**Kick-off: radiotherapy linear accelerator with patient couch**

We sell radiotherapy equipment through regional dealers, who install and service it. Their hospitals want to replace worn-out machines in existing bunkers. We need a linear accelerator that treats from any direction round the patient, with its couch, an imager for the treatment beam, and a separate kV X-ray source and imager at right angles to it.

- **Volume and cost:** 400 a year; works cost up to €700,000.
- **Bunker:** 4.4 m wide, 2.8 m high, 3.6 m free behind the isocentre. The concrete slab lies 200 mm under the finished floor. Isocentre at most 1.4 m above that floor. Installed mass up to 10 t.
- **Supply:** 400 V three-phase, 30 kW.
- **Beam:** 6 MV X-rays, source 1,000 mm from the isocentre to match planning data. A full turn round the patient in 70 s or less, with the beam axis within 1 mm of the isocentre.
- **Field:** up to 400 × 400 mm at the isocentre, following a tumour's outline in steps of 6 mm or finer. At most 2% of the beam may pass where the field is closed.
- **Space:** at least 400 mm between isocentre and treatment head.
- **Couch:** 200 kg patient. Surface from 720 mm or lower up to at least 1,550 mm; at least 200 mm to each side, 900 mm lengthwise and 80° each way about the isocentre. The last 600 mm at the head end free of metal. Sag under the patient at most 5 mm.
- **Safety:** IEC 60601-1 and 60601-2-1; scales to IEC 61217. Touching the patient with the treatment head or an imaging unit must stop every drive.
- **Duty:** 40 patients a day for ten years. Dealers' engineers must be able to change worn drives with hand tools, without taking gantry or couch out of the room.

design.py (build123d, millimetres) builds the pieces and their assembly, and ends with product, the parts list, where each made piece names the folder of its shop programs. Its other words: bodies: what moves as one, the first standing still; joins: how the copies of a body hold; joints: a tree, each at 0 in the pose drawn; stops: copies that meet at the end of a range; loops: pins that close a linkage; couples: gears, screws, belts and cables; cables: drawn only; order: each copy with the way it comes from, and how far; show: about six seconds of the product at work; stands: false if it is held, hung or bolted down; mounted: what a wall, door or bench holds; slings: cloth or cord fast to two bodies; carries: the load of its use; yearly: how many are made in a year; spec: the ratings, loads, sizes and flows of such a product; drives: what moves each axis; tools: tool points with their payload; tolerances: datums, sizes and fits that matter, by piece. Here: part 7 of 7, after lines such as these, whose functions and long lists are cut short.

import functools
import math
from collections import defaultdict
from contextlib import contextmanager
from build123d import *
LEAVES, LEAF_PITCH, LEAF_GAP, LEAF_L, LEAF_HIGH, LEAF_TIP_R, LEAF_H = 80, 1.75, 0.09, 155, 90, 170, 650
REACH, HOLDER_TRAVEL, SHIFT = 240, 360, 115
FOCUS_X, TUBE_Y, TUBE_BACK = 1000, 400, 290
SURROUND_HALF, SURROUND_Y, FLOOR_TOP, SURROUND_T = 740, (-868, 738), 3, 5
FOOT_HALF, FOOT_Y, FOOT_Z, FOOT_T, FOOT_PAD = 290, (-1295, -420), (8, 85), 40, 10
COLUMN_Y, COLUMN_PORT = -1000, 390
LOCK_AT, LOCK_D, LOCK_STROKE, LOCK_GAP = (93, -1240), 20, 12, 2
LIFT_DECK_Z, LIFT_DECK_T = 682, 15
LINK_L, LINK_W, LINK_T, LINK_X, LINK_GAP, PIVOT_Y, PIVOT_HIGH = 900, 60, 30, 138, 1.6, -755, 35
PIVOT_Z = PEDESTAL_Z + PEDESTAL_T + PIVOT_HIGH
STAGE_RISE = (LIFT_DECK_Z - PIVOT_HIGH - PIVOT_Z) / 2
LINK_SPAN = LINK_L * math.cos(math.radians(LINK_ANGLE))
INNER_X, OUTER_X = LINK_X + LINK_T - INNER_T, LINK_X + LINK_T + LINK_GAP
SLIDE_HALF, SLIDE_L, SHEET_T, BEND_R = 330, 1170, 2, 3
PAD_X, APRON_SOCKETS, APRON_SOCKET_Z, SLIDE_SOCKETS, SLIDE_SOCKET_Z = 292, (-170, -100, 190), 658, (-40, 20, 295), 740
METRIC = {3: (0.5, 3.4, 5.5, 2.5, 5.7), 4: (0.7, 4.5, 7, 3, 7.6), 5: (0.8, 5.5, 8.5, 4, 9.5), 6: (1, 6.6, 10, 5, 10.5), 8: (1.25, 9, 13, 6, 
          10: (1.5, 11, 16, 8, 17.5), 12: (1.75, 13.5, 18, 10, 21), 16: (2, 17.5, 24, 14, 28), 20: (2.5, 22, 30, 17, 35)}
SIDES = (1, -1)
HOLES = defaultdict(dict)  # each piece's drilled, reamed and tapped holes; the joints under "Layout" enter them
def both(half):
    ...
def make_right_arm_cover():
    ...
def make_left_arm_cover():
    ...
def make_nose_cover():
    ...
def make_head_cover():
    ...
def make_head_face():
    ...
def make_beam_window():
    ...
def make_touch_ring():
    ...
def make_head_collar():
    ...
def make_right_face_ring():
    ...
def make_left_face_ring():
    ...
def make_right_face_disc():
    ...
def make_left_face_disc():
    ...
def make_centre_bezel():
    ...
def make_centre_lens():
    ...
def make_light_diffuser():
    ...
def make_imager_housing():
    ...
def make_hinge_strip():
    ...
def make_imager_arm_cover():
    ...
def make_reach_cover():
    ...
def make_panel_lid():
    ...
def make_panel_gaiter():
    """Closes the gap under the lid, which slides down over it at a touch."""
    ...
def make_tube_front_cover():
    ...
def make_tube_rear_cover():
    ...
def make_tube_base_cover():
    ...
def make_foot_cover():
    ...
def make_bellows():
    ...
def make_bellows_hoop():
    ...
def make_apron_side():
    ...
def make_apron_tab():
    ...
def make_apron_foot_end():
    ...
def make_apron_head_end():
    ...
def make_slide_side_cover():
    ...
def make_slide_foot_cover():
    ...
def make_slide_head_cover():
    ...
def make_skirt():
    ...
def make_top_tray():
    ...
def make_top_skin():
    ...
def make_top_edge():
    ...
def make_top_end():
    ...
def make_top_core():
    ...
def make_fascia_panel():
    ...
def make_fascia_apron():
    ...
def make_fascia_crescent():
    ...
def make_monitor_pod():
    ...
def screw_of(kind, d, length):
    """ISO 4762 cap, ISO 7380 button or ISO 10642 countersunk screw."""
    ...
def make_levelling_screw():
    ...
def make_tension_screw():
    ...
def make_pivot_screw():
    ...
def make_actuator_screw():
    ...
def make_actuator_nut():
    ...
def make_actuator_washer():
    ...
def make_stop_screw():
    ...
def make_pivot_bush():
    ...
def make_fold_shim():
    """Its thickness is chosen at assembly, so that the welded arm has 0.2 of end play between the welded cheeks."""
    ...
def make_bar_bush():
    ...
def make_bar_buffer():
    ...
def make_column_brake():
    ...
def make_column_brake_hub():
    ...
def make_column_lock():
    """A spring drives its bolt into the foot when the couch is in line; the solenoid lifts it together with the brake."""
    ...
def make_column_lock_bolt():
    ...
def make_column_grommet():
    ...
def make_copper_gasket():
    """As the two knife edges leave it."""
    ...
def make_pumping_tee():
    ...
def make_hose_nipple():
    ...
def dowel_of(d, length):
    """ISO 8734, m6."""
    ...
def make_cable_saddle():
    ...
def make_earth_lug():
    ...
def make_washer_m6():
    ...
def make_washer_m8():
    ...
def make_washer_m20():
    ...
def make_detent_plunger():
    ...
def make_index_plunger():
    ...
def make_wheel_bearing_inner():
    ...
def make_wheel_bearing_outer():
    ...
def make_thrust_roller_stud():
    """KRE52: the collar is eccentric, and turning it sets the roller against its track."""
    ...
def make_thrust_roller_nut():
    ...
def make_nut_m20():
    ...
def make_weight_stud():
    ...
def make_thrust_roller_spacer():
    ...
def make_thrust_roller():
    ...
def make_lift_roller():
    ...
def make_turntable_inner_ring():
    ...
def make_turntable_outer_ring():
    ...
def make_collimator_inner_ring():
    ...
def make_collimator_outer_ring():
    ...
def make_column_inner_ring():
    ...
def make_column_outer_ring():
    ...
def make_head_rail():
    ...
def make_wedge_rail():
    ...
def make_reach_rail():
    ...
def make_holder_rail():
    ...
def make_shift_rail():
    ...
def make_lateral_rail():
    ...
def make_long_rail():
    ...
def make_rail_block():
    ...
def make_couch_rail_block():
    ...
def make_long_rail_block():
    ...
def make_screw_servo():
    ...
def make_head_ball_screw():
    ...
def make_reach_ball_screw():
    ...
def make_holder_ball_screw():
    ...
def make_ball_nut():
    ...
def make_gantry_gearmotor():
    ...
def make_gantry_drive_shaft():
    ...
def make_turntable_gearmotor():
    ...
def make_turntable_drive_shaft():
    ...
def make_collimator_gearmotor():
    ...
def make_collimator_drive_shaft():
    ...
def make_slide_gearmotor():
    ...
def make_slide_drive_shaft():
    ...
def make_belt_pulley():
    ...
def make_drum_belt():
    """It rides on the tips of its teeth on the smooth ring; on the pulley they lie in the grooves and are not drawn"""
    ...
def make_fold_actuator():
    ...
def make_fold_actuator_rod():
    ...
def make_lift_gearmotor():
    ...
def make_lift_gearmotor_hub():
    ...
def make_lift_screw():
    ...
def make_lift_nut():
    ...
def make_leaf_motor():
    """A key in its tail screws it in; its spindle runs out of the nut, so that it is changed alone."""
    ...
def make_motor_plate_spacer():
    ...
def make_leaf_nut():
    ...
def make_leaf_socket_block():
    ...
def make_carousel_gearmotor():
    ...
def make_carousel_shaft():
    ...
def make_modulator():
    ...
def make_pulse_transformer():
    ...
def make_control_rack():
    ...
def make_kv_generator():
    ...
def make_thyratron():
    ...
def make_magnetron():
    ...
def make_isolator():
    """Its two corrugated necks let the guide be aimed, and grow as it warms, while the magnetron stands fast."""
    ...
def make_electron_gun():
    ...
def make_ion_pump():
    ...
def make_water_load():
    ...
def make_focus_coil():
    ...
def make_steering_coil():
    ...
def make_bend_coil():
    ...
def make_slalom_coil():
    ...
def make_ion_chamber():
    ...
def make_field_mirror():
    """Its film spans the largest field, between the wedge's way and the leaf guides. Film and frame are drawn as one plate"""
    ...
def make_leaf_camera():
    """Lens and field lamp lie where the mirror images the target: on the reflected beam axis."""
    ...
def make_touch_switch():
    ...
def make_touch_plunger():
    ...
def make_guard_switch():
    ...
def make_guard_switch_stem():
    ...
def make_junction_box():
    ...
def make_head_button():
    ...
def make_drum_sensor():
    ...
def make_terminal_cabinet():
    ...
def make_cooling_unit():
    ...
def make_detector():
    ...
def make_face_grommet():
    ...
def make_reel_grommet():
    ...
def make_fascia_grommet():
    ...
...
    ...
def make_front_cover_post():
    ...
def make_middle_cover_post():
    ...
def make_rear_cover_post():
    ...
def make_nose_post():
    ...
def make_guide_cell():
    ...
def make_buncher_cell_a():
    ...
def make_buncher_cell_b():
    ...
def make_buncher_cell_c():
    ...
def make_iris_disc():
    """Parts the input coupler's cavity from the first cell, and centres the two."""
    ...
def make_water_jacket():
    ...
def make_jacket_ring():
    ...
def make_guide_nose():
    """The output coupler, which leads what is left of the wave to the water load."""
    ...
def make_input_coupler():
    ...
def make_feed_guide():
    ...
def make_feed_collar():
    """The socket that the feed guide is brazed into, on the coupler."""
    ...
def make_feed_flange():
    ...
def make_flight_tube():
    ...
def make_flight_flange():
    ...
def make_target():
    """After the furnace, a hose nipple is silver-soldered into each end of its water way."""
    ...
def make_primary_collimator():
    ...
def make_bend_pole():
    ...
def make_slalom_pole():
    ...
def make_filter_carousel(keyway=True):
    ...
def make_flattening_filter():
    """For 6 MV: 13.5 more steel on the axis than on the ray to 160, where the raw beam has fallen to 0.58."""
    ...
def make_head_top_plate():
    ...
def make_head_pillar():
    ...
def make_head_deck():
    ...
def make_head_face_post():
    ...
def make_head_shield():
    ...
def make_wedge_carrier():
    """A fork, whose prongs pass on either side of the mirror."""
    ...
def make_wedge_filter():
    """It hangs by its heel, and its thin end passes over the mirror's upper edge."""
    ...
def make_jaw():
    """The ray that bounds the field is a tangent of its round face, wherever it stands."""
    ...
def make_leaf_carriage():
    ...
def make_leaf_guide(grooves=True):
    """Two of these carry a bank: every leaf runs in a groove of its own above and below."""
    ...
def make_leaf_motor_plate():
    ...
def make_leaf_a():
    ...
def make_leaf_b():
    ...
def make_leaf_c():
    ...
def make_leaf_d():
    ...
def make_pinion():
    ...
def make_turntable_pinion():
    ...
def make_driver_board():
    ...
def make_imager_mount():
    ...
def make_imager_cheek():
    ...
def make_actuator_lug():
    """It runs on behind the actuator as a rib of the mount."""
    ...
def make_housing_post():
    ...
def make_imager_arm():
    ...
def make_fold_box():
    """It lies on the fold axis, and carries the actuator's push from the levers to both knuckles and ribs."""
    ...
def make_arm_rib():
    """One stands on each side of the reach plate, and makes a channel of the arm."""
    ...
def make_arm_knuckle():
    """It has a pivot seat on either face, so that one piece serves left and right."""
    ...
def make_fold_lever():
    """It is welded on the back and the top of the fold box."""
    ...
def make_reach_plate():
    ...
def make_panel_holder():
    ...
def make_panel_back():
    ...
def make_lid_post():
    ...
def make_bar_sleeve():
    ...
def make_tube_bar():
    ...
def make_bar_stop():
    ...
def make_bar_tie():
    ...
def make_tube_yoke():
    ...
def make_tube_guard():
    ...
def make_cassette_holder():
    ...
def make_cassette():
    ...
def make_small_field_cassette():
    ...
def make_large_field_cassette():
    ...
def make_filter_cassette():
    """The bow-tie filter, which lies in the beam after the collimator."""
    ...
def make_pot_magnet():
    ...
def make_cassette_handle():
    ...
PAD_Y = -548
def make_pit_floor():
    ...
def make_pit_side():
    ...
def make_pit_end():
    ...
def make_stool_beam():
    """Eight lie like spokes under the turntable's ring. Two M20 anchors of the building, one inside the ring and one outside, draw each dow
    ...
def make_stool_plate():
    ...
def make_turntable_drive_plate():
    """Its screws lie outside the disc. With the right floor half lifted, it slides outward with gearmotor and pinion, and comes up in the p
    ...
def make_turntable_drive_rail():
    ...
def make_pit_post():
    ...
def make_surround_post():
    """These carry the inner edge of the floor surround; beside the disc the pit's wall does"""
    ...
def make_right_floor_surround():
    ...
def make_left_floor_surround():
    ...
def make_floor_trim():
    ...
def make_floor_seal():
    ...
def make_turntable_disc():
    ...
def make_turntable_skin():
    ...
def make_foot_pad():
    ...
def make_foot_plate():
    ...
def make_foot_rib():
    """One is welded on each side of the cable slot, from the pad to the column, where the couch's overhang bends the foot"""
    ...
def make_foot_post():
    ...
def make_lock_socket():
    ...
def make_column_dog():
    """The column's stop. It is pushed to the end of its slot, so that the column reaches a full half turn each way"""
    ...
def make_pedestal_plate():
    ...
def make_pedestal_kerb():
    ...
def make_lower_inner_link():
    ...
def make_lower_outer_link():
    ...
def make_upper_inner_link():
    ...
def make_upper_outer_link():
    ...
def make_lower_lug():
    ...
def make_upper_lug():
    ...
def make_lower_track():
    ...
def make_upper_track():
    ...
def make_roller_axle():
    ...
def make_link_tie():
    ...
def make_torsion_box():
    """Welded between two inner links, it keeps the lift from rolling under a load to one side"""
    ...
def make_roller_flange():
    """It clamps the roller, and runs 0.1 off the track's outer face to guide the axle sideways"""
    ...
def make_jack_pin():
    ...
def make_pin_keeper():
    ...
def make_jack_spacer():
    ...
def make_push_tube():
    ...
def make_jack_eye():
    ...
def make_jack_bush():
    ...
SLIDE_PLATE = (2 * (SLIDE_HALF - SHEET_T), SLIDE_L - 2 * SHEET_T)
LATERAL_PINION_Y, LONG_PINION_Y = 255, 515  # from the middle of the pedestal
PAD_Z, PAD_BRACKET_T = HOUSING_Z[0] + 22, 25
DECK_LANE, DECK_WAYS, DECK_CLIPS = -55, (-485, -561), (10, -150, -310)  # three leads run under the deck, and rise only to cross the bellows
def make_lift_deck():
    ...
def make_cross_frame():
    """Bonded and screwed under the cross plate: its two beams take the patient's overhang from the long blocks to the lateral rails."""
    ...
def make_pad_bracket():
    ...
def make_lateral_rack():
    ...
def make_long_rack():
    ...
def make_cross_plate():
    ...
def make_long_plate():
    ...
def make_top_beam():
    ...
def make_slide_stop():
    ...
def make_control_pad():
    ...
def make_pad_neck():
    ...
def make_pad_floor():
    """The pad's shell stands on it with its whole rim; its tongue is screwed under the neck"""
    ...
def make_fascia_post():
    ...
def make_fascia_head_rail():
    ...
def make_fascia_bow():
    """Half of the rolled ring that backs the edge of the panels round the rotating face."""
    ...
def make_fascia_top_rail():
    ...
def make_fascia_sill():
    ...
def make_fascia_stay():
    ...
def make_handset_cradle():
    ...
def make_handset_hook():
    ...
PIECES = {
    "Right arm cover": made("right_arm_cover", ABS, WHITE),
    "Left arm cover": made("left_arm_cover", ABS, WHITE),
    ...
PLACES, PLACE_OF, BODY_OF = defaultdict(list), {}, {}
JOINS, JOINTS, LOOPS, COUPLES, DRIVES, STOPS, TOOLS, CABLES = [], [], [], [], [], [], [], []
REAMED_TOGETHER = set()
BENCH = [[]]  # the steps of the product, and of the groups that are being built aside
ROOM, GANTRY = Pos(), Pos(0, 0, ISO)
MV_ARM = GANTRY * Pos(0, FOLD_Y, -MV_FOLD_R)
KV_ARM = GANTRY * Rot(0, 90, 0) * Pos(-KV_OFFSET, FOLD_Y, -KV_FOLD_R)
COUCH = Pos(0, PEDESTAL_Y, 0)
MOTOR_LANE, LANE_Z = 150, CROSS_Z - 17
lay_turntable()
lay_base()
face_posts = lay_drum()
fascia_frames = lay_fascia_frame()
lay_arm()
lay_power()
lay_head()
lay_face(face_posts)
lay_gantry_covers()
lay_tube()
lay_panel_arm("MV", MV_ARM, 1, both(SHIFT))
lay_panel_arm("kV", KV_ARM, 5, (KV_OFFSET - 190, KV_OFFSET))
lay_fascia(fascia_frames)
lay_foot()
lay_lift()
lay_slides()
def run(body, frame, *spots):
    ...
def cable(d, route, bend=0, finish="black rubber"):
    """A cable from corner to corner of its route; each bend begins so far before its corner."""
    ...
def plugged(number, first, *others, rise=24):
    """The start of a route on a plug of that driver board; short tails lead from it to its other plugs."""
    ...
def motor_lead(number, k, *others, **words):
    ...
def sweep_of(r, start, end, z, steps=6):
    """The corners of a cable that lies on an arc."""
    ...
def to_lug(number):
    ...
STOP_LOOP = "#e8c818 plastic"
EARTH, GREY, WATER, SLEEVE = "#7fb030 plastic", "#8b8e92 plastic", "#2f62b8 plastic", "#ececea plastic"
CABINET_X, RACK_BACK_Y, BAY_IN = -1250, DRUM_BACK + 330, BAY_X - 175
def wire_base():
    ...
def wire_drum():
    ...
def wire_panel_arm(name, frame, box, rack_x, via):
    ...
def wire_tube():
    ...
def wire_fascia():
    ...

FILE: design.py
def wire_couch():
    def to_pit(x):
        return run("base", ROOM, (CABINET_X, 2480 + 2 * x, -138), (-1120 + x, 2480 + 2 * x, -138), (-1120 + x, 900 + x, -138), (x, 900 + x, -138))

    cable(12, to_pit(15) + run("base", ROOM, (15, 590, -138), *sweep_of(575, 70, -20, -147, 3), (660, -330, -147), (660, -640, -147))
          + run("base", PLACE_OF["Turntable gearmotor-1"], (400, 19.5, -45), (297, 19.5, -45)))

    def to_column(x, r, z):
        """Through pit, foot and the brake's hollow shaft, into a loose coil on the pedestal that takes up the column's half turn."""
        u = 0.72 * x
        return (to_pit(x) + run("base", ROOM, (x, 170, -138), (-150 + x, 0, -110))
                + run("turntable", ROOM, *((u, y, h) for y, h in ((-120, -75), (-280, -60), (-340, -15), (PAD_Y + 35, -15), (PAD_Y - 20, 33), (COLUMN_Y, 33), (COLUMN_Y, 90))))
                + run("column", Pos(0, COLUMN_Y), (u, 0, z + 12), *sweep_of(r, 130, 400, z, 8)))

    def up_the_lift(x):
        near, far = PIVOT_Y, PIVOT_Y - LINK_SPAN

        def on_link(share, level, over):
            return x, (near + share * (far - near)) if level == 0 else (far + share * (near - far)), PIVOT_Z + (level + share) * STAGE_RISE + over

        return (run("column", ROOM, (x, -890, 121)) + run("lower inner scissor", ROOM, on_link(0.17, 0, 10), on_link(0.6, 0, 42), on_link(0.85, 0, 42))
                + run("upper outer scissor", ROOM, on_link(0.15, 1, 40), on_link(0.6, 1, 10)))

    cable(14, to_column(-6, 105, 122) + up_the_lift(18 - INNER_X) + run("lift", COUCH, (-100, 215, 610)) + plugged(7, "supply", "bus", rise=55)[::-1])
    cable(8, to_column(10, 88, 119) + run("column", ROOM, (0, -912, 119), (-66, -912, 119)) + run("jack", PLACE_OF["Lift gearmotor-1"], (-66, 10, 80), (-42, 10, 80)))
    cable(6, motor_lead(7, 1, "brakes", rise=32) + run("lift", COUCH, (-70, 15, 650), (10.5, 15, LIFT_DECK_Z - 25), (10.5, 58, LIFT_DECK_Z - 25)), finish=GREY)
    inside, outside = 8 - SLIDE_PLATE[1] / 2, -SLIDE_L / 2 - 18
    stop_loop = to_column(-21, 76, 118) + up_the_lift(32 - INNER_X) + run("lift", COUCH, (-40, 150, 600))
    for k, (x, start, finish) in enumerate(zip(APRON_SOCKETS, (plugged(7, "bus", rise=36), motor_lead(7, 2, rise=36), stop_loop), (GREY, GREY, STOP_LOOP))):
        lane, under, over = DECK_LANE + 6 * (k - 1), LIFT_DECK_Z - 2.5, LIFT_DECK_Z + LIFT_DECK_T + 12
        way = [(70, 645), (30, under), (DECK_WAYS[0], under), (DECK_WAYS[0] - 6, over), (DECK_WAYS[1], over), (DECK_WAYS[1], APRON_SOCKET_Z + 8 * (k == 0))]
        cable(5, start + run("lift", COUCH, *((lane, y, z) for y, z in way), (x, *way[-1]), (x, inside, APRON_SOCKET_Z)), 15, finish)
    thumbwheels, long_motor, stops = SLIDE_SOCKETS[1], SLIDE_SOCKETS[0], SLIDE_SOCKETS[2]
    for start, end, low in zip(APRON_SOCKETS, (thumbwheels, long_motor, stops), (310, 380, 440)):  # all three end on the cross slide; nothing on the top is wired
        sag = math.copysign(35, end - start)
        cable(20, run("lift", COUCH, (start, outside, APRON_SOCKET_Z - 18), (start, outside, 540), (start - sag, outside - 10, low))
              + run("lateral", COUCH, (end + sag, outside - 10, low), (end, outside, 540), (end, outside, SLIDE_SOCKET_Z - 18)), 150)
    cable(5, run("lateral", COUCH, (long_motor, inside, SLIDE_SOCKET_Z), (long_motor, -530, SLIDE_SOCKET_Z), (MOTOR_LANE, -450, LANE_Z), (MOTOR_LANE, LONG_PINION_Y - 8.2, LANE_Z)), finish=GREY)
    for k, lane in enumerate(both(PAD_X)):
        wheels, button = [PLACE_OF[f"Couch thumbwheel-{4 * k + n + 1}"] for n in range(4)], PLACE_OF[f"Stop button-{k + 1}"]
        for x, u, end, finish in ((thumbwheels, -2.2, run("lateral", wheels[0], (0, 0, -42), (0, 0, -20)), GREY), (stops, 2.2, run("lateral", button, (0, 0, -46), (0, 0, -30)), STOP_LOOP)):
            way = [(lane + u, y, z) for y, z in ((-450, LANE_Z), (SLIDE_L / 2 - 38.5, LANE_Z), (SLIDE_L / 2 + 70, PAD_Z - 52))]
            cable(4, run("lateral", COUCH, (x, inside, SLIDE_SOCKET_Z), (x, -530, SLIDE_SOCKET_Z), *way) + end, finish=finish)
        for wheel in wheels[1:]:
            cable(2, run("lateral", wheel, (0, 0, -20), (0, 0, -38)) + run("lateral", wheels[0], (0, 0, -38), (0, 0, -20)))
    brake = run("turntable", Pos(0, COLUMN_Y), (-19, 70, 33), (-19, 70, FLOOR_TOP + FOOT_PAD + FOOT_T))
    cable(4, [spot for spot in to_column(-27, 0, 0) if spot[0] != "column"][:-2] + brake, finish=GREY)
    cable(4, brake[::-1] + run("turntable", Pos(0, COLUMN_Y), (-25, 0, 33), (-25, 0, 90)) + run("column", Pos(0, COLUMN_Y), (-25, 0, 140), *sweep_of(56, 130, 270, 134, 4))
          + run("column", PLACE_OF["Column lock-1"], (-70, 70, 20), (-70, 0, 20), (-20, 0, 20)), finish=GREY)
    cable(6, to_pit(-24)[:-1] + run("base", ROOM, (-24, 876, -138), (-24, 690, -138)) + to_lug(1), finish=EARTH)
    cable(6, to_column(22, 66, 118)[:-4] + to_lug(4), finish=EARTH)


wire_base()
wire_drum()
wire_panel_arm("MV", MV_ARM, 2, 520, (200, 1600, -700))
wire_panel_arm("kV", KV_ARM, 3, -620, (-780, 1600, 0))
wire_tube()
wire_fascia()
wire_couch()


def copies(piece, part):
    return [frame * part for frame in PLACES[piece]]


if __name__ == "__main__":
    assembly = Compound(children=[
        *copies("Right arm cover", make_right_arm_cover()),  # Right arm cover
        *copies("Left arm cover", make_left_arm_cover()),  # Left arm cover
        *copies("Nose cover", make_nose_cover()),  # Nose cover
        *copies("Head cover", make_head_cover()),  # Head cover
        *copies("Head face", make_head_face()),  # Head face
        *copies("Beam window", make_beam_window()),  # Beam window
        *copies("Touch ring", make_touch_ring()),  # Touch ring
        *copies("Head collar", make_head_collar()),  # Head collar
        *copies("Right face ring", make_right_face_ring()),  # Right face ring
        *copies("Left face ring", make_left_face_ring()),  # Left face ring
        *copies("Right face disc", make_right_face_disc()),  # Right face disc
        *copies("Left face disc", make_left_face_disc()),  # Left face disc
        *copies("Centre bezel", make_centre_bezel()),  # Centre bezel
        *copies("Centre lens", make_centre_lens()),  # Centre lens
        *copies("Light diffuser", make_light_diffuser()),  # Light diffuser
        *copies("Imager housing", make_imager_housing()),  # Imager housing
        *copies("Hinge strip", make_hinge_strip()),  # Hinge strip
        *copies("Imager arm cover", make_imager_arm_cover()),  # Imager arm cover
        *copies("Reach cover", make_reach_cover()),  # Reach cover
        *copies("Panel lid", make_panel_lid()),  # Panel lid
        *copies("Panel gaiter", make_panel_gaiter()),  # Panel gaiter
        *copies("Tube front cover", make_tube_front_cover()),  # Tube front cover
        *copies("Tube rear cover", make_tube_rear_cover()),  # Tube rear cover
        *copies("Tube base cover", make_tube_base_cover()),  # Tube base cover
        *copies("Foot cover", make_foot_cover()),  # Foot cover
        *copies("Bellows", make_bellows()),  # Bellows
        *copies("Bellows hoop", make_bellows_hoop()),  # Bellows hoop
        *copies("Apron side", make_apron_side()),  # Apron side
        *copies("Apron tab", make_apron_tab()),  # Apron tab
        *copies("Apron foot end", make_apron_foot_end()),  # Apron foot end
        *copies("Apron head end", make_apron_head_end()),  # Apron head end
        *copies("Slide side cover", make_slide_side_cover()),  # Slide side cover
        *copies("Slide foot cover", make_slide_foot_cover()),  # Slide foot cover
        *copies("Slide head cover", make_slide_head_cover()),  # Slide head cover
        *copies("Skirt", make_skirt()),  # Skirt
        *copies("Top tray", make_top_tray()),  # Top tray
        *copies("Top skin", make_top_skin()),  # Top skin
        *copies("Top edge", make_top_edge()),  # Top edge
        *copies("Top end", make_top_end()),  # Top end
        *copies("Top core", make_top_core()),  # Top core
        *copies("Fascia panel", make_fascia_panel()),  # Fascia panel
        *copies("Fascia apron", make_fascia_apron()),  # Fascia apron
        *copies("Fascia crescent", make_fascia_crescent()),  # Fascia crescent
        *copies("Monitor pod", make_monitor_pod()),  # Monitor pod
        *copies("Pivot screw", make_pivot_screw()),  # Pivot screw
        *copies("Actuator screw", make_actuator_screw()),  # Actuator screw
        *copies("Actuator nut", make_actuator_nut()),  # Actuator nut
        *copies("Actuator washer", make_actuator_washer()),  # Actuator washer
        *copies("Stop screw", make_stop_screw()),  # Stop screw
        *copies("Pivot bush", make_pivot_bush()),  # Pivot bush
        *copies("Fold shim", make_fold_shim()),  # Fold shim
        *copies("Bar bush", make_bar_bush()),  # Bar bush
        *copies("Bar buffer", make_bar_buffer()),  # Bar buffer
        *copies("Column brake", make_column_brake()),  # Column brake
        *copies("Column brake hub", make_column_brake_hub()),  # Column brake hub
        *copies("Column lock", make_column_lock()),  # Column lock
        *copies("Column lock bolt", make_column_lock_bolt()),  # Column lock bolt
        *copies("Column grommet", make_column_grommet()),  # Column grommet
        *copies("Copper gasket", make_copper_gasket()),  # Copper gasket
        *copies("Earth lug", make_earth_lug()),  # Earth lug
        *copies("Cable saddle", make_cable_saddle()),  # Cable saddle
        *copies("Washer M6", make_washer_m6()),  # Washer M6
        *copies("Washer M20", make_washer_m20()),  # Washer M20
        *copies("Washer M8", make_washer_m8()),  # Washer M8
        *copies("Detent plunger", make_detent_plunger()),  # Detent plunger
        *copies("Index plunger", make_index_plunger()),  # Index plunger
        *copies("Wheel bearing inner", make_wheel_bearing_inner()),  # Wheel bearing inner
        *copies("Wheel bearing outer", make_wheel_bearing_outer()),  # Wheel bearing outer
        *copies("Thrust roller stud", make_thrust_roller_stud()),  # Thrust roller stud
        *copies("Thrust roller", make_thrust_roller()),  # Thrust roller
        *copies("Thrust roller nut", make_thrust_roller_nut()),  # Thrust roller nut
        *copies("Nut M20", make_nut_m20()),  # Nut M20
        *copies("Levelling screw", make_levelling_screw()),  # Levelling screw
        *copies("Tension screw", make_tension_screw()),  # Tension screw
        *copies("Weight stud", make_weight_stud()),  # Weight stud
        *copies("Thrust roller spacer", make_thrust_roller_spacer()),  # Thrust roller spacer
        *copies("Lift roller", make_lift_roller()),  # Lift roller
        *copies("Turntable inner ring", make_turntable_inner_ring()),  # Turntable inner ring
        *copies("Turntable outer ring", make_turntable_outer_ring()),  # Turntable outer ring
        *copies("Collimator inner ring", make_collimator_inner_ring()),  # Collimator inner ring
        *copies("Collimator outer ring", make_collimator_outer_ring()),  # Collimator outer ring
        *copies("Column inner ring", make_column_inner_ring()),  # Column inner ring
        *copies("Column outer ring", make_column_outer_ring()),  # Column outer ring
        *copies("Head rail", make_head_rail()),  # Head rail
        *copies("Wedge rail", make_wedge_rail()),  # Wedge rail
        *copies("Reach rail", make_reach_rail()),  # Reach rail
        *copies("Holder rail", make_holder_rail()),  # Holder rail
        *copies("Shift rail", make_shift_rail()),  # Shift rail
        *copies("Lateral rail", make_lateral_rail()),  # Lateral rail
        *copies("Long rail", make_long_rail()),  # Long rail
        *copies("Long rail block", make_long_rail_block()),  # Long rail block
        *copies("Rail block", make_rail_block()),  # Rail block
        *copies("Couch rail block", make_couch_rail_block()),  # Couch rail block
        *copies("Screw servo", make_screw_servo()),  # Screw servo
        *copies("Head ball screw", make_head_ball_screw()),  # Head ball screw
        *copies("Reach ball screw", make_reach_ball_screw()),  # Reach ball screw
        *copies("Holder ball screw", make_holder_ball_screw()),  # Holder ball screw
        *copies("Ball nut", make_ball_nut()),  # Ball nut
        *copies("Gantry gearmotor", make_gantry_gearmotor()),  # Gantry gearmotor
        *copies("Gantry drive shaft", make_gantry_drive_shaft()),  # Gantry drive shaft
        *copies("Turntable gearmotor", make_turntable_gearmotor()),  # Turntable gearmotor
        *copies("Turntable drive shaft", make_turntable_drive_shaft()),  # Turntable drive shaft
        *copies("Collimator gearmotor", make_collimator_gearmotor()),  # Collimator gearmotor
        *copies("Collimator drive shaft", make_collimator_drive_shaft()),  # Collimator drive shaft
        *copies("Slide gearmotor", make_slide_gearmotor()),  # Slide gearmotor
        *copies("Slide drive shaft", make_slide_drive_shaft()),  # Slide drive shaft
        *copies("Belt pulley", make_belt_pulley()),  # Belt pulley
        *copies("Drum belt", make_drum_belt()),  # Drum belt
        *copies("Fold actuator", make_fold_actuator()),  # Fold actuator
        *copies("Fold actuator rod", make_fold_actuator_rod()),  # Fold actuator rod
        *copies("Lift gearmotor", make_lift_gearmotor()),  # Lift gearmotor
        *copies("Lift gearmotor hub", make_lift_gearmotor_hub()),  # Lift gearmotor hub
        *copies("Lift screw", make_lift_screw()),  # Lift screw
        *copies("Lift nut", make_lift_nut()),  # Lift nut
        *copies("Leaf motor", make_leaf_motor()),  # Leaf motor
        *copies("Leaf nut", make_leaf_nut()),  # Leaf nut
        *copies("Leaf socket block", make_leaf_socket_block()),  # Leaf socket block
        *copies("Motor plate spacer", make_motor_plate_spacer()),  # Motor plate spacer
        *copies("Carousel gearmotor", make_carousel_gearmotor()),  # Carousel gearmotor
        *copies("Carousel shaft", make_carousel_shaft()),  # Carousel shaft
        *copies("Modulator", make_modulator()),  # Modulator
        *copies("Pulse transformer", make_pulse_transformer()),  # Pulse transformer
        *copies("Control rack", make_control_rack()),  # Control rack
        *copies("Thyratron", make_thyratron()),  # Thyratron
        *copies("Magnetron", make_magnetron()),  # Magnetron
        *copies("Isolator", make_isolator()),  # Isolator
        *copies("Electron gun", make_electron_gun()),  # Electron gun
        *copies("Ion pump", make_ion_pump()),  # Ion pump
        *copies("Pumping tee", make_pumping_tee()),  # Pumping tee
        *copies("Water load", make_water_load()),  # Water load
        *copies("Hose nipple", make_hose_nipple()),  # Hose nipple
        *copies("kV generator", make_kv_generator()),  # kV generator
        *copies("Focus coil", make_focus_coil()),  # Focus coil
        *copies("Steering coil", make_steering_coil()),  # Steering coil
        *copies("Bend coil", make_bend_coil()),  # Bend coil
        *copies("Slalom coil", make_slalom_coil()),  # Slalom coil
        *copies("Ion chamber", make_ion_chamber()),  # Ion chamber
        *copies("Field mirror", make_field_mirror()),  # Field mirror
        *copies("Leaf camera", make_leaf_camera()),  # Leaf camera
        *copies("Touch switch", make_touch_switch()),  # Touch switch
        *copies("Touch plunger", make_touch_plunger()),  # Touch plunger
        *copies("Guard switch", make_guard_switch()),  # Guard switch
        *copies("Guard switch stem", make_guard_switch_stem()),  # Guard switch stem
        *copies("Junction box", make_junction_box()),  # Junction box
        *copies("Head button", make_head_button()),  # Head button
        *copies("Drum sensor", make_drum_sensor()),  # Drum sensor
        *copies("Terminal cabinet", make_terminal_cabinet()),  # Terminal cabinet
        *copies("Cooling unit", make_cooling_unit()),  # Cooling unit
        *copies("Detector", make_detector()),  # Detector
        *copies("Face grommet", make_face_grommet()),  # Face grommet
        *copies("Reel grommet", make_reel_grommet()),  # Reel grommet
        *copies("Fascia grommet", make_fascia_grommet()),  # Fascia grommet
        *copies("Ready lamp", make_ready_lamp()),  # Ready lamp
        *copies("X-ray tube", make_x_ray_tube()),  # X-ray tube
        *copies("Tube handle", make_tube_handle()),  # Tube handle
        *copies("Monitor", make_monitor()),  # Monitor
        *copies("Monitor screen", make_monitor_screen()),  # Monitor screen
        *copies("Handset", make_handset()),  # Handset
        *copies("Handset keys", make_handset_keys()),  # Handset keys
        *copies("Couch thumbwheel", make_couch_thumbwheel()),  # Couch thumbwheel
        *copies("Stop button", make_stop_button()),  # Stop button
        *copies("Couch socket", make_couch_socket()),  # Couch socket
        *copies("Blanking cap", make_blanking_cap()),  # Blanking cap
        *copies("Socket nut", make_socket_nut()),  # Socket nut
        *copies("Light ring", make_light_ring()),  # Light ring
        *copies("Lens spacer", make_lens_spacer()),  # Lens spacer
        *copies("Board spacer", make_board_spacer()),  # Board spacer
        *copies("Cover spacer", make_cover_spacer()),  # Cover spacer
        *copies("Monitor spacer", make_monitor_spacer()),  # Monitor spacer
        *copies("Base beam", make_base_beam()),  # Base beam
        *copies("Base plate", make_base_plate()),  # Base plate
        *copies("Wheel fork", make_wheel_fork()),  # Wheel fork
        *copies("Support wheel", make_support_wheel()),  # Support wheel
        *copies("Wheel axle", make_wheel_axle()),  # Wheel axle
        *copies("Wheel spacer", make_wheel_spacer()),  # Wheel spacer
        *copies("Thrust pedestal", make_thrust_pedestal()),  # Thrust pedestal
        *copies("Thrust plate", make_thrust_plate()),  # Thrust plate
        *copies("Levelling foot", make_levelling_foot()),  # Levelling foot
        *copies("Sole plate", make_sole_plate()),  # Sole plate
        *copies("Pit tie", make_pit_tie()),  # Pit tie
        *copies("Chain trough", make_chain_trough()),  # Chain trough
        *copies("Trough cradle", make_trough_cradle()),  # Trough cradle
        *copies("Trough foot", make_trough_foot()),  # Trough foot
        *copies("Chain bracket", make_chain_bracket()),  # Chain bracket
        *copies("Drive bracket", make_drive_bracket()),  # Drive bracket
        *copies("Drive foot", make_drive_foot()),  # Drive foot
        *copies("Tension block", make_tension_block()),  # Tension block
        *copies("Front rim", make_front_rim()),  # Front rim
        *copies("Rear rim", make_rear_rim()),  # Rear rim
        *copies("Drum tie", make_drum_tie()),  # Drum tie
        *copies("Belt ring", make_belt_ring()),  # Belt ring
        *copies("Counterweight", make_counterweight()),  # Counterweight
        *copies("Arm side", make_arm_side()),  # Arm side
        *copies("Arm floor", make_arm_floor()),  # Arm floor
        *copies("Arm lid", make_arm_lid()),  # Arm lid
        *copies("Arm flange", make_arm_flange()),  # Arm flange
        *copies("Arm cleat", make_arm_cleat()),  # Arm cleat
        *copies("Nose plate", make_nose_plate()),  # Nose plate
        *copies("Bulkhead", make_bulkhead()),  # Bulkhead
        *copies("Side shield", make_side_shield()),  # Side shield
        *copies("Front shield", make_front_shield()),  # Front shield
        *copies("Top shield", make_top_shield()),  # Top shield
        *copies("Rear shield", make_rear_shield()),  # Rear shield
        *copies("Corner shield", make_corner_shield()),  # Corner shield
        *copies("Reel stay", make_reel_stay()),  # Reel stay
        *copies("Reel flange", make_reel_flange()),  # Reel flange
        *copies("Reel band", make_reel_band()),  # Reel band
        *copies("Face post", make_face_post()),  # Face post
        *copies("Imager post", make_imager_post()),  # Imager post
        *copies("Tube base post", make_tube_base_post()),  # Tube base post
        *copies("Front cover post", make_front_cover_post()),  # Front cover post
        *copies("Middle cover post", make_middle_cover_post()),  # Middle cover post
        *copies("Rear cover post", make_rear_cover_post()),  # Rear cover post
        *copies("Nose post", make_nose_post()),  # Nose post
        *copies("Guide cell", make_guide_cell()),  # Guide cell
        *copies("Buncher cell A", make_buncher_cell_a()),  # Buncher cell A
        *copies("Buncher cell B", make_buncher_cell_b()),  # Buncher cell B
        *copies("Buncher cell C", make_buncher_cell_c()),  # Buncher cell C
        *copies("Iris disc", make_iris_disc()),  # Iris disc
        *copies("Water jacket", make_water_jacket()),  # Water jacket
        *copies("Jacket ring", make_jacket_ring()),  # Jacket ring
        *copies("Guide anchor", make_guide_anchor()),  # Guide anchor
        *copies("Guide saddle", make_guide_saddle()),  # Guide saddle
        *copies("Guide nose", make_guide_nose()),  # Guide nose
        *copies("Input coupler", make_input_coupler()),  # Input coupler
        *copies("Feed guide", make_feed_guide()),  # Feed guide
        *copies("Feed collar", make_feed_collar()),  # Feed collar
        *copies("Feed flange", make_feed_flange()),  # Feed flange
        *copies("Flight tube", make_flight_tube()),  # Flight tube
        *copies("Flight flange", make_flight_flange()),  # Flight flange
        *copies("Target", make_target()),  # Target
        *copies("Primary collimator", make_primary_collimator()),  # Primary collimator
        *copies("Bend pole", make_bend_pole()),  # Bend pole
        *copies("Slalom pole", make_slalom_pole()),  # Slalom pole
        *copies("Filter carousel", make_filter_carousel()),  # Filter carousel
        *copies("Flattening filter", make_flattening_filter()),  # Flattening filter
        *copies("Head top plate", make_head_top_plate()),  # Head top plate
        *copies("Head pillar", make_head_pillar()),  # Head pillar
        *copies("Head deck", make_head_deck()),  # Head deck
        *copies("Head face post", make_head_face_post()),  # Head face post
        *copies("Head shield", make_head_shield()),  # Head shield
        *copies("Wedge carrier", make_wedge_carrier()),  # Wedge carrier
        *copies("Wedge filter", make_wedge_filter()),  # Wedge filter
        *copies("Jaw", make_jaw()),  # Jaw
        *copies("Leaf carriage", make_leaf_carriage()),  # Leaf carriage
        *copies("Leaf guide", make_leaf_guide()),  # Leaf guide
        *copies("Leaf motor plate", make_leaf_motor_plate()),  # Leaf motor plate
        *copies("Leaf A", make_leaf_a()),  # Leaf A
        *copies("Leaf B", make_leaf_b()),  # Leaf B
        *copies("Leaf C", make_leaf_c()),  # Leaf C
        *copies("Leaf D", make_leaf_d()),  # Leaf D
        *copies("Pinion", make_pinion()),  # Pinion
        *copies("Turntable pinion", make_turntable_pinion()),  # Turntable pinion
        *copies("Driver board", make_driver_board()),  # Driver board
        *copies("Imager mount", make_imager_mount()),  # Imager mount
        *copies("Imager cheek", make_imager_cheek()),  # Imager cheek
        *copies("Actuator lug", make_actuator_lug()),  # Actuator lug
        *copies("Housing post", make_housing_post()),  # Housing post
        *copies("Imager arm", make_imager_arm()),  # Imager arm
        *copies("Fold box", make_fold_box()),  # Fold box
        *copies("Arm rib", make_arm_rib()),  # Arm rib
        *copies("Arm knuckle", make_arm_knuckle()),  # Arm knuckle
        *copies("Fold lever", make_fold_lever()),  # Fold lever
        *copies("Reach plate", make_reach_plate()),  # Reach plate
        *copies("Panel holder", make_panel_holder()),  # Panel holder
        *copies("Panel back", make_panel_back()),  # Panel back
        *copies("Lid post", make_lid_post()),  # Lid post
        *copies("Bar sleeve", make_bar_sleeve()),  # Bar sleeve
        *copies("Tube bar", make_tube_bar()),  # Tube bar
        *copies("Bar stop", make_bar_stop()),  # Bar stop
        *copies("Bar tie", make_bar_tie()),  # Bar tie
        *copies("Tube yoke", make_tube_yoke()),  # Tube yoke
        *copies("Tube guard", make_tube_guard()),  # Tube guard
        *copies("Cassette holder", make_cassette_holder()),  # Cassette holder
        *copies("Cassette", make_cassette()),  # Cassette
        *copies("Small field cassette", make_small_field_cassette()),  # Small field cassette
        *copies("Large field cassette", make_large_field_cassette()),  # Large field cassette
        *copies("Filter cassette", make_filter_cassette()),  # Filter cassette
        *copies("Pot magnet", make_pot_magnet()),  # Pot magnet
        *copies("Cassette handle", make_cassette_handle()),  # Cassette handle
        *copies("Pit floor", make_pit_floor()),  # Pit floor
        *copies("Pit side", make_pit_side()),  # Pit side
        *copies("Pit end", make_pit_end()),  # Pit end
        *copies("Stool beam", make_stool_beam()),  # Stool beam
        *copies("Stool plate", make_stool_plate()),  # Stool plate
        *copies("Turntable drive plate", make_turntable_drive_plate()),  # Turntable drive plate
        *copies("Turntable drive rail", make_turntable_drive_rail()),  # Turntable drive rail
        *copies("Pit post", make_pit_post()),  # Pit post
        *copies("Surround post", make_surround_post()),  # Surround post
        *copies("Right floor surround", make_right_floor_surround()),  # Right floor surround
        *copies("Left floor surround", make_left_floor_surround()),  # Left floor surround
        *copies("Floor trim", make_floor_trim()),  # Floor trim
        *copies("Floor seal", make_floor_seal()),  # Floor seal
        *copies("Turntable disc", make_turntable_disc()),  # Turntable disc
        *copies("Turntable skin", make_turntable_skin()),  # Turntable skin
        *copies("Foot pad", make_foot_pad()),  # Foot pad
        *copies("Foot plate", make_foot_plate()),  # Foot plate
        *copies("Foot rib", make_foot_rib()),  # Foot rib
        *copies("Foot post", make_foot_post()),  # Foot post

        *copies("Column dog", make_column_dog()),  # Column dog
        *copies("Lock socket", make_lock_socket()),  # Lock socket
        *copies("Pedestal plate", make_pedestal_plate()),  # Pedestal plate
        *copies("Pedestal kerb", make_pedestal_kerb()),  # Pedestal kerb
        *copies("Lower inner link", make_lower_inner_link()),  # Lower inner link
        *copies("Lower outer link", make_lower_outer_link()),  # Lower outer link
        *copies("Upper inner link", make_upper_inner_link()),  # Upper inner link
        *copies("Upper outer link", make_upper_outer_link()),  # Upper outer link
        *copies("Lower lug", make_lower_lug()),  # Lower lug
        *copies("Upper lug", make_upper_lug()),  # Upper lug
        *copies("Lower track", make_lower_track()),  # Lower track
        *copies("Upper track", make_upper_track()),  # Upper track
        *copies("Roller axle", make_roller_axle()),  # Roller axle
        *copies("Link tie", make_link_tie()),  # Link tie
        *copies("Torsion box", make_torsion_box()),  # Torsion box
        *copies("Roller flange", make_roller_flange()),  # Roller flange
        *copies("Jack pin", make_jack_pin()),  # Jack pin
        *copies("Pin keeper", make_pin_keeper()),  # Pin keeper
        *copies("Jack spacer", make_jack_spacer()),  # Jack spacer
        *copies("Push tube", make_push_tube()),  # Push tube
        *copies("Jack eye", make_jack_eye()),  # Jack eye
        *copies("Jack bush", make_jack_bush()),  # Jack bush
        *copies("Lift deck", make_lift_deck()),  # Lift deck
        *copies("Cross frame", make_cross_frame()),  # Cross frame
        *copies("Pad bracket", make_pad_bracket()),  # Pad bracket
        *copies("Lateral rack", make_lateral_rack()),  # Lateral rack
        *copies("Long rack", make_long_rack()),  # Long rack
        *copies("Cross plate", make_cross_plate()),  # Cross plate
        *copies("Long plate", make_long_plate()),  # Long plate
        *copies("Top beam", make_top_beam()),  # Top beam
        *copies("Slide stop", make_slide_stop()),  # Slide stop
        *copies("Control pad", make_control_pad()),  # Control pad
        *copies("Pad neck", make_pad_neck()),  # Pad neck
        *copies("Pad floor", make_pad_floor()),  # Pad floor
        *copies("Fascia post", make_fascia_post()),  # Fascia post
        *copies("Fascia head rail", make_fascia_head_rail()),  # Fascia head rail
        *copies("Fascia bow", make_fascia_bow()),  # Fascia bow
        *copies("Fascia top rail", make_fascia_top_rail()),  # Fascia top rail
        *copies("Fascia sill", make_fascia_sill()),  # Fascia sill
        *copies("Fascia stay", make_fascia_stay()),  # Fascia stay
        *copies("Handset cradle", make_handset_cradle()),  # Handset cradle
        *copies("Handset hook", make_handset_hook()),  # Handset hook
        *copies("Button screw M4x8", screw_of("Button", 4, 8)),  # Button screw M4x8
        *copies("Button screw M5x12", screw_of("Button", 5, 12)),  # Button screw M5x12
        *copies("Button screw M6x16", screw_of("Button", 6, 16)),  # Button screw M6x16
        *copies("Button screw M6x20", screw_of("Button", 6, 20)),  # Button screw M6x20
        *copies("Button screw M6x35", screw_of("Button", 6, 35)),  # Button screw M6x35
        *copies("Button screw M6x50", screw_of("Button", 6, 50)),  # Button screw M6x50
        *copies("Cap screw M3x12", screw_of("Cap", 3, 12)),  # Cap screw M3x12
        *copies("Cap screw M4x12", screw_of("Cap", 4, 12)),  # Cap screw M4x12
        *copies("Cap screw M4x22", screw_of("Cap", 4, 22)),  # Cap screw M4x22
        *copies("Cap screw M4x55", screw_of("Cap", 4, 55)),  # Cap screw M4x55
        *copies("Cap screw M4x80", screw_of("Cap", 4, 80)),  # Cap screw M4x80
        *copies("Cap screw M5x12", screw_of("Cap", 5, 12)),  # Cap screw M5x12
        *copies("Cap screw M5x14", screw_of("Cap", 5, 14)),  # Cap screw M5x14
        *copies("Cap screw M5x16", screw_of("Cap", 5, 16)),  # Cap screw M5x16
        *copies("Cap screw M5x22", screw_of("Cap", 5, 22)),  # Cap screw M5x22
        *copies("Cap screw M5x55", screw_of("Cap", 5, 55)),  # Cap screw M5x55
        *copies("Cap screw M5x90", screw_of("Cap", 5, 90)),  # Cap screw M5x90
        *copies("Cap screw M6x8", screw_of("Cap", 6, 8)),  # Cap screw M6x8
        *copies("Cap screw M6x12", screw_of("Cap", 6, 12)),  # Cap screw M6x12
        *copies("Cap screw M6x18", screw_of("Cap", 6, 18)),  # Cap screw M6x18
        *copies("Cap screw M6x22", screw_of("Cap", 6, 22)),  # Cap screw M6x22
        *copies("Cap screw M6x40", screw_of("Cap", 6, 40)),  # Cap screw M6x40
        *copies("Cap screw M6x70", screw_of("Cap", 6, 70)),  # Cap screw M6x70
        *copies("Cap screw M8x30", screw_of("Cap", 8, 30)),  # Cap screw M8x30
        *copies("Cap screw M8x45", screw_of("Cap", 8, 45)),  # Cap screw M8x45
        *copies("Cap screw M8x75", screw_of("Cap", 8, 75)),  # Cap screw M8x75
        *copies("Cap screw M10x30", screw_of("Cap", 10, 30)),  # Cap screw M10x30
        *copies("Cap screw M10x35", screw_of("Cap", 10, 35)),  # Cap screw M10x35
        *copies("Cap screw M10x45", screw_of("Cap", 10, 45)),  # Cap screw M10x45
        *copies("Cap screw M12x16", screw_of("Cap", 12, 16)),  # Cap screw M12x16
        *copies("Cap screw M12x30", screw_of("Cap", 12, 30)),  # Cap screw M12x30
        *copies("Cap screw M12x55", screw_of("Cap", 12, 55)),  # Cap screw M12x55
        *copies("Cap screw M12x65", screw_of("Cap", 12, 65)),  # Cap screw M12x65
        *copies("Cap screw M16x40", screw_of("Cap", 16, 40)),  # Cap screw M16x40
        *copies("Cap screw M16x80", screw_of("Cap", 16, 80)),  # Cap screw M16x80
        *copies("Cap screw M20x75", screw_of("Cap", 20, 75)),  # Cap screw M20x75
        *copies("Cap screw M20x100", screw_of("Cap", 20, 100)),  # Cap screw M20x100
        *copies("Countersunk screw M3x8", screw_of("Countersunk", 3, 8)),  # Countersunk screw M3x8
        *copies("Countersunk screw M4x16", screw_of("Countersunk", 4, 16)),  # Countersunk screw M4x16
        *copies("Countersunk screw M5x16", screw_of("Countersunk", 5, 16)),  # Countersunk screw M5x16
        *copies("Countersunk screw M5x50", screw_of("Countersunk", 5, 50)),  # Countersunk screw M5x50
        *copies("Countersunk screw M6x16", screw_of("Countersunk", 6, 16)),  # Countersunk screw M6x16
        *copies("Countersunk screw M6x22", screw_of("Countersunk", 6, 22)),  # Countersunk screw M6x22
        *copies("Countersunk screw M6x30", screw_of("Countersunk", 6, 30)),  # Countersunk screw M6x30
        *copies("Countersunk screw M6x50", screw_of("Countersunk", 6, 50)),  # Countersunk screw M6x50
        *copies("Countersunk screw M6x65", screw_of("Countersunk", 6, 65)),  # Countersunk screw M6x65
        *copies("Countersunk screw M8x30", screw_of("Countersunk", 8, 30)),  # Countersunk screw M8x30
        *copies("Countersunk screw M8x60", screw_of("Countersunk", 8, 60)),  # Countersunk screw M8x60
        *copies("Countersunk screw M10x35", screw_of("Countersunk", 10, 35)),  # Countersunk screw M10x35
        *copies("Countersunk screw M10x45", screw_of("Countersunk", 10, 45)),  # Countersunk screw M10x45
        *copies("Countersunk screw M10x80", screw_of("Countersunk", 10, 80)),  # Countersunk screw M10x80
        *copies("Countersunk screw M12x35", screw_of("Countersunk", 12, 35)),  # Countersunk screw M12x35
        *copies("Countersunk screw M12x55", screw_of("Countersunk", 12, 55)),  # Countersunk screw M12x55
        *copies("Countersunk screw M12x60", screw_of("Countersunk", 12, 60)),  # Countersunk screw M12x60
        *copies("Countersunk screw M12x90", screw_of("Countersunk", 12, 90)),  # Countersunk screw M12x90
        *copies("Dowel 4x16", dowel_of(4, 16)),  # Dowel 4x16
        *copies("Dowel 6x30", dowel_of(6, 30)),  # Dowel 6x30
        *copies("Dowel 8x30", dowel_of(8, 30)),  # Dowel 8x30
        *copies("Dowel 16x50", dowel_of(16, 50)),  # Dowel 16x50
    ])


def copies_of(*pieces):
    return [copy for copy in BODY_OF if copy.rpartition("-")[0] in pieces]


for piece, entry in PIECES.items():
    for hole in HOLES[piece].values():
        if "bought" in entry and hole["tap"]:
            end = [a + hole["tap_depth"] * b for a, b in zip(hole["at"], hole["along"])]
            entry.setdefault("threads", []).append({"male": False, "d": hole["tap"], "pitch": METRIC[hole["tap"]][0], "from": hole["at"], "to": end})
STANDARDS = {"Cap": "ISO4762", "Button": "ISO7380", "Countersunk": "ISO10642", "Dowel": "ISO2338"}
PIECES.update({piece: {"bought": f"{STANDARDS[piece.split()[0]]} {piece.split()[-1]}"} for piece in PLACES if piece not in PIECES})

FIELD = {f"leaf {bank}{k + 1}": round(-12 + side * 12 * math.sin(k / 12)) for bank, side in zip("AB", SIDES) for k in range(LEAVES)}  # an S-shaped field

product = {
    "name": "Radiotherapy linear accelerator with couch",
    "yearly": 400,
    "pieces": PIECES,
    "bodies": {body: [copy for copy in BODY_OF if BODY_OF[copy] == body] for body in dict.fromkeys(BODY_OF.values())},
    "joins": JOINS,
    "joints": JOINTS,
    "stops": STOPS,
    "loops": LOOPS,
    "couples": COUPLES,
    "drives": DRIVES,
    "tools": TOOLS,
    "tolerances": {"together": [list(pair) for pair in sorted(REAMED_TOGETHER) if all("folder" in PIECES[piece] for piece in pair)]},  # the bought slewing ring is reamed with its plates likewise
    "slings": [["Bellows-1", "column", "lift"]],
    # Rails. 400 V three-phase 43 A: terminal cabinet to its three amplifiers, the cooling unit and, through the energy chain (22), racks, modulator (16) and kV generator (12).
    #   24 V 20 A: terminal cabinet to couch (14), column brake, lock and encoder (4), monitors and handsets (8), drum sensors (6).
    #   24 V 40 A and 12 V 20 A: control racks to the junction boxes of head (9) and panel arms (10), and to the light ring (5).
    #   Each 24 V cable has a drive core, which the stop contactors cut, and a standby core for controllers and encoders, which they don't.
    #   50 kV pulses: modulator and thyratron to pulse transformer (24), magnetron and gun (12). 150 kV: generator on the drum to X-ray tube (30).
    # Amplifiers in the cabinet, each with brake output and encoder inputs: gantry 5 A peak (14), turntable 2.5 A (12), lift 6 A (8).
    # Racks: collimator 5 A and carousel motors (6), focus, steering and bend coils (8, 6, 5), ion pumps and ion chamber.
    # Junction boxes: 12 V and bus to the two leaf drivers (3), 12 V and video to the leaf camera (4), 24 V and an image fibre to each detector (3).
    # Driver boards, a 5 A fuse, three bridges of 3.5 A with motor encoder inputs and one brake output each: two in the head for carriages, jaws and wedge;
    #   two in each panel arm for fold, reach, holder, shift and lamps; one under the lift deck for the two slides and their clutches. Each of these axes has
    #   an absolute encoder too, which the cabinet reads over the bus past the board's controller, as it reads the thumbwheels.
    # Stop loop (yellow), two channels, through no board: from the cabinet's safety relay to the stop buttons on both pads (5, 4), and through the energy chain (6)
    #   and the right rack's terminals to the switches of touch ring, both panel lids (5, 3) and tube guard (2.5), all in series. The relay opens the contactors
    #   of all drives and of the modulator, and the spring brakes fall. Figures in brackets are cable diameters; the blue ones are water hoses.
    # Earth: base, pit and pedestal have a green lead and stud of their own; the drum's stud is bonded to the earth core of its supply (22).
    "cables": CABLES,
    "order": BENCH[0],
    "show": [
        {"move": {"lift": 150, "long": 450, "lateral": 30}, "seconds": 1.2},
        {"move": {"kV tube": TUBE_Y, "kV reach": REACH, "kV holder": HOLDER_TRAVEL, "MV reach": REACH, "MV holder": HOLDER_TRAVEL}, "seconds": 1},
        {"move": {"gantry": -180, "collimator": 45}, "seconds": 1.5},
        {"move": {"gantry": 180, "jaw A": -30, "jaw B": -30, **FIELD}, "seconds": 3},
        {"move": {"gantry": 0, "collimator": 0, "kV tube": 0, "kV reach": 0, "kV holder": 0, "MV reach": 0, "MV holder": 0}, "seconds": 1.5},
        {"move": {"long": 0, "lateral": 0, "column lock": LOCK_STROKE}, "seconds": 0.8},
        {"move": {"turntable": 60, "column": 20, "MV fold": 90}, "seconds": 1.2},
    ],
    "carries": [{"on": ["Top skin-2"], "newtons": 1962}],
    "stands": False,
    "mounted": copies_of("Sole plate", "Trough foot", "Pit floor", "Fascia post", "Terminal cabinet", "Cooling unit"),
    "spec": {"grams": 8070000, "volts": 400, "watts": 30000},
}
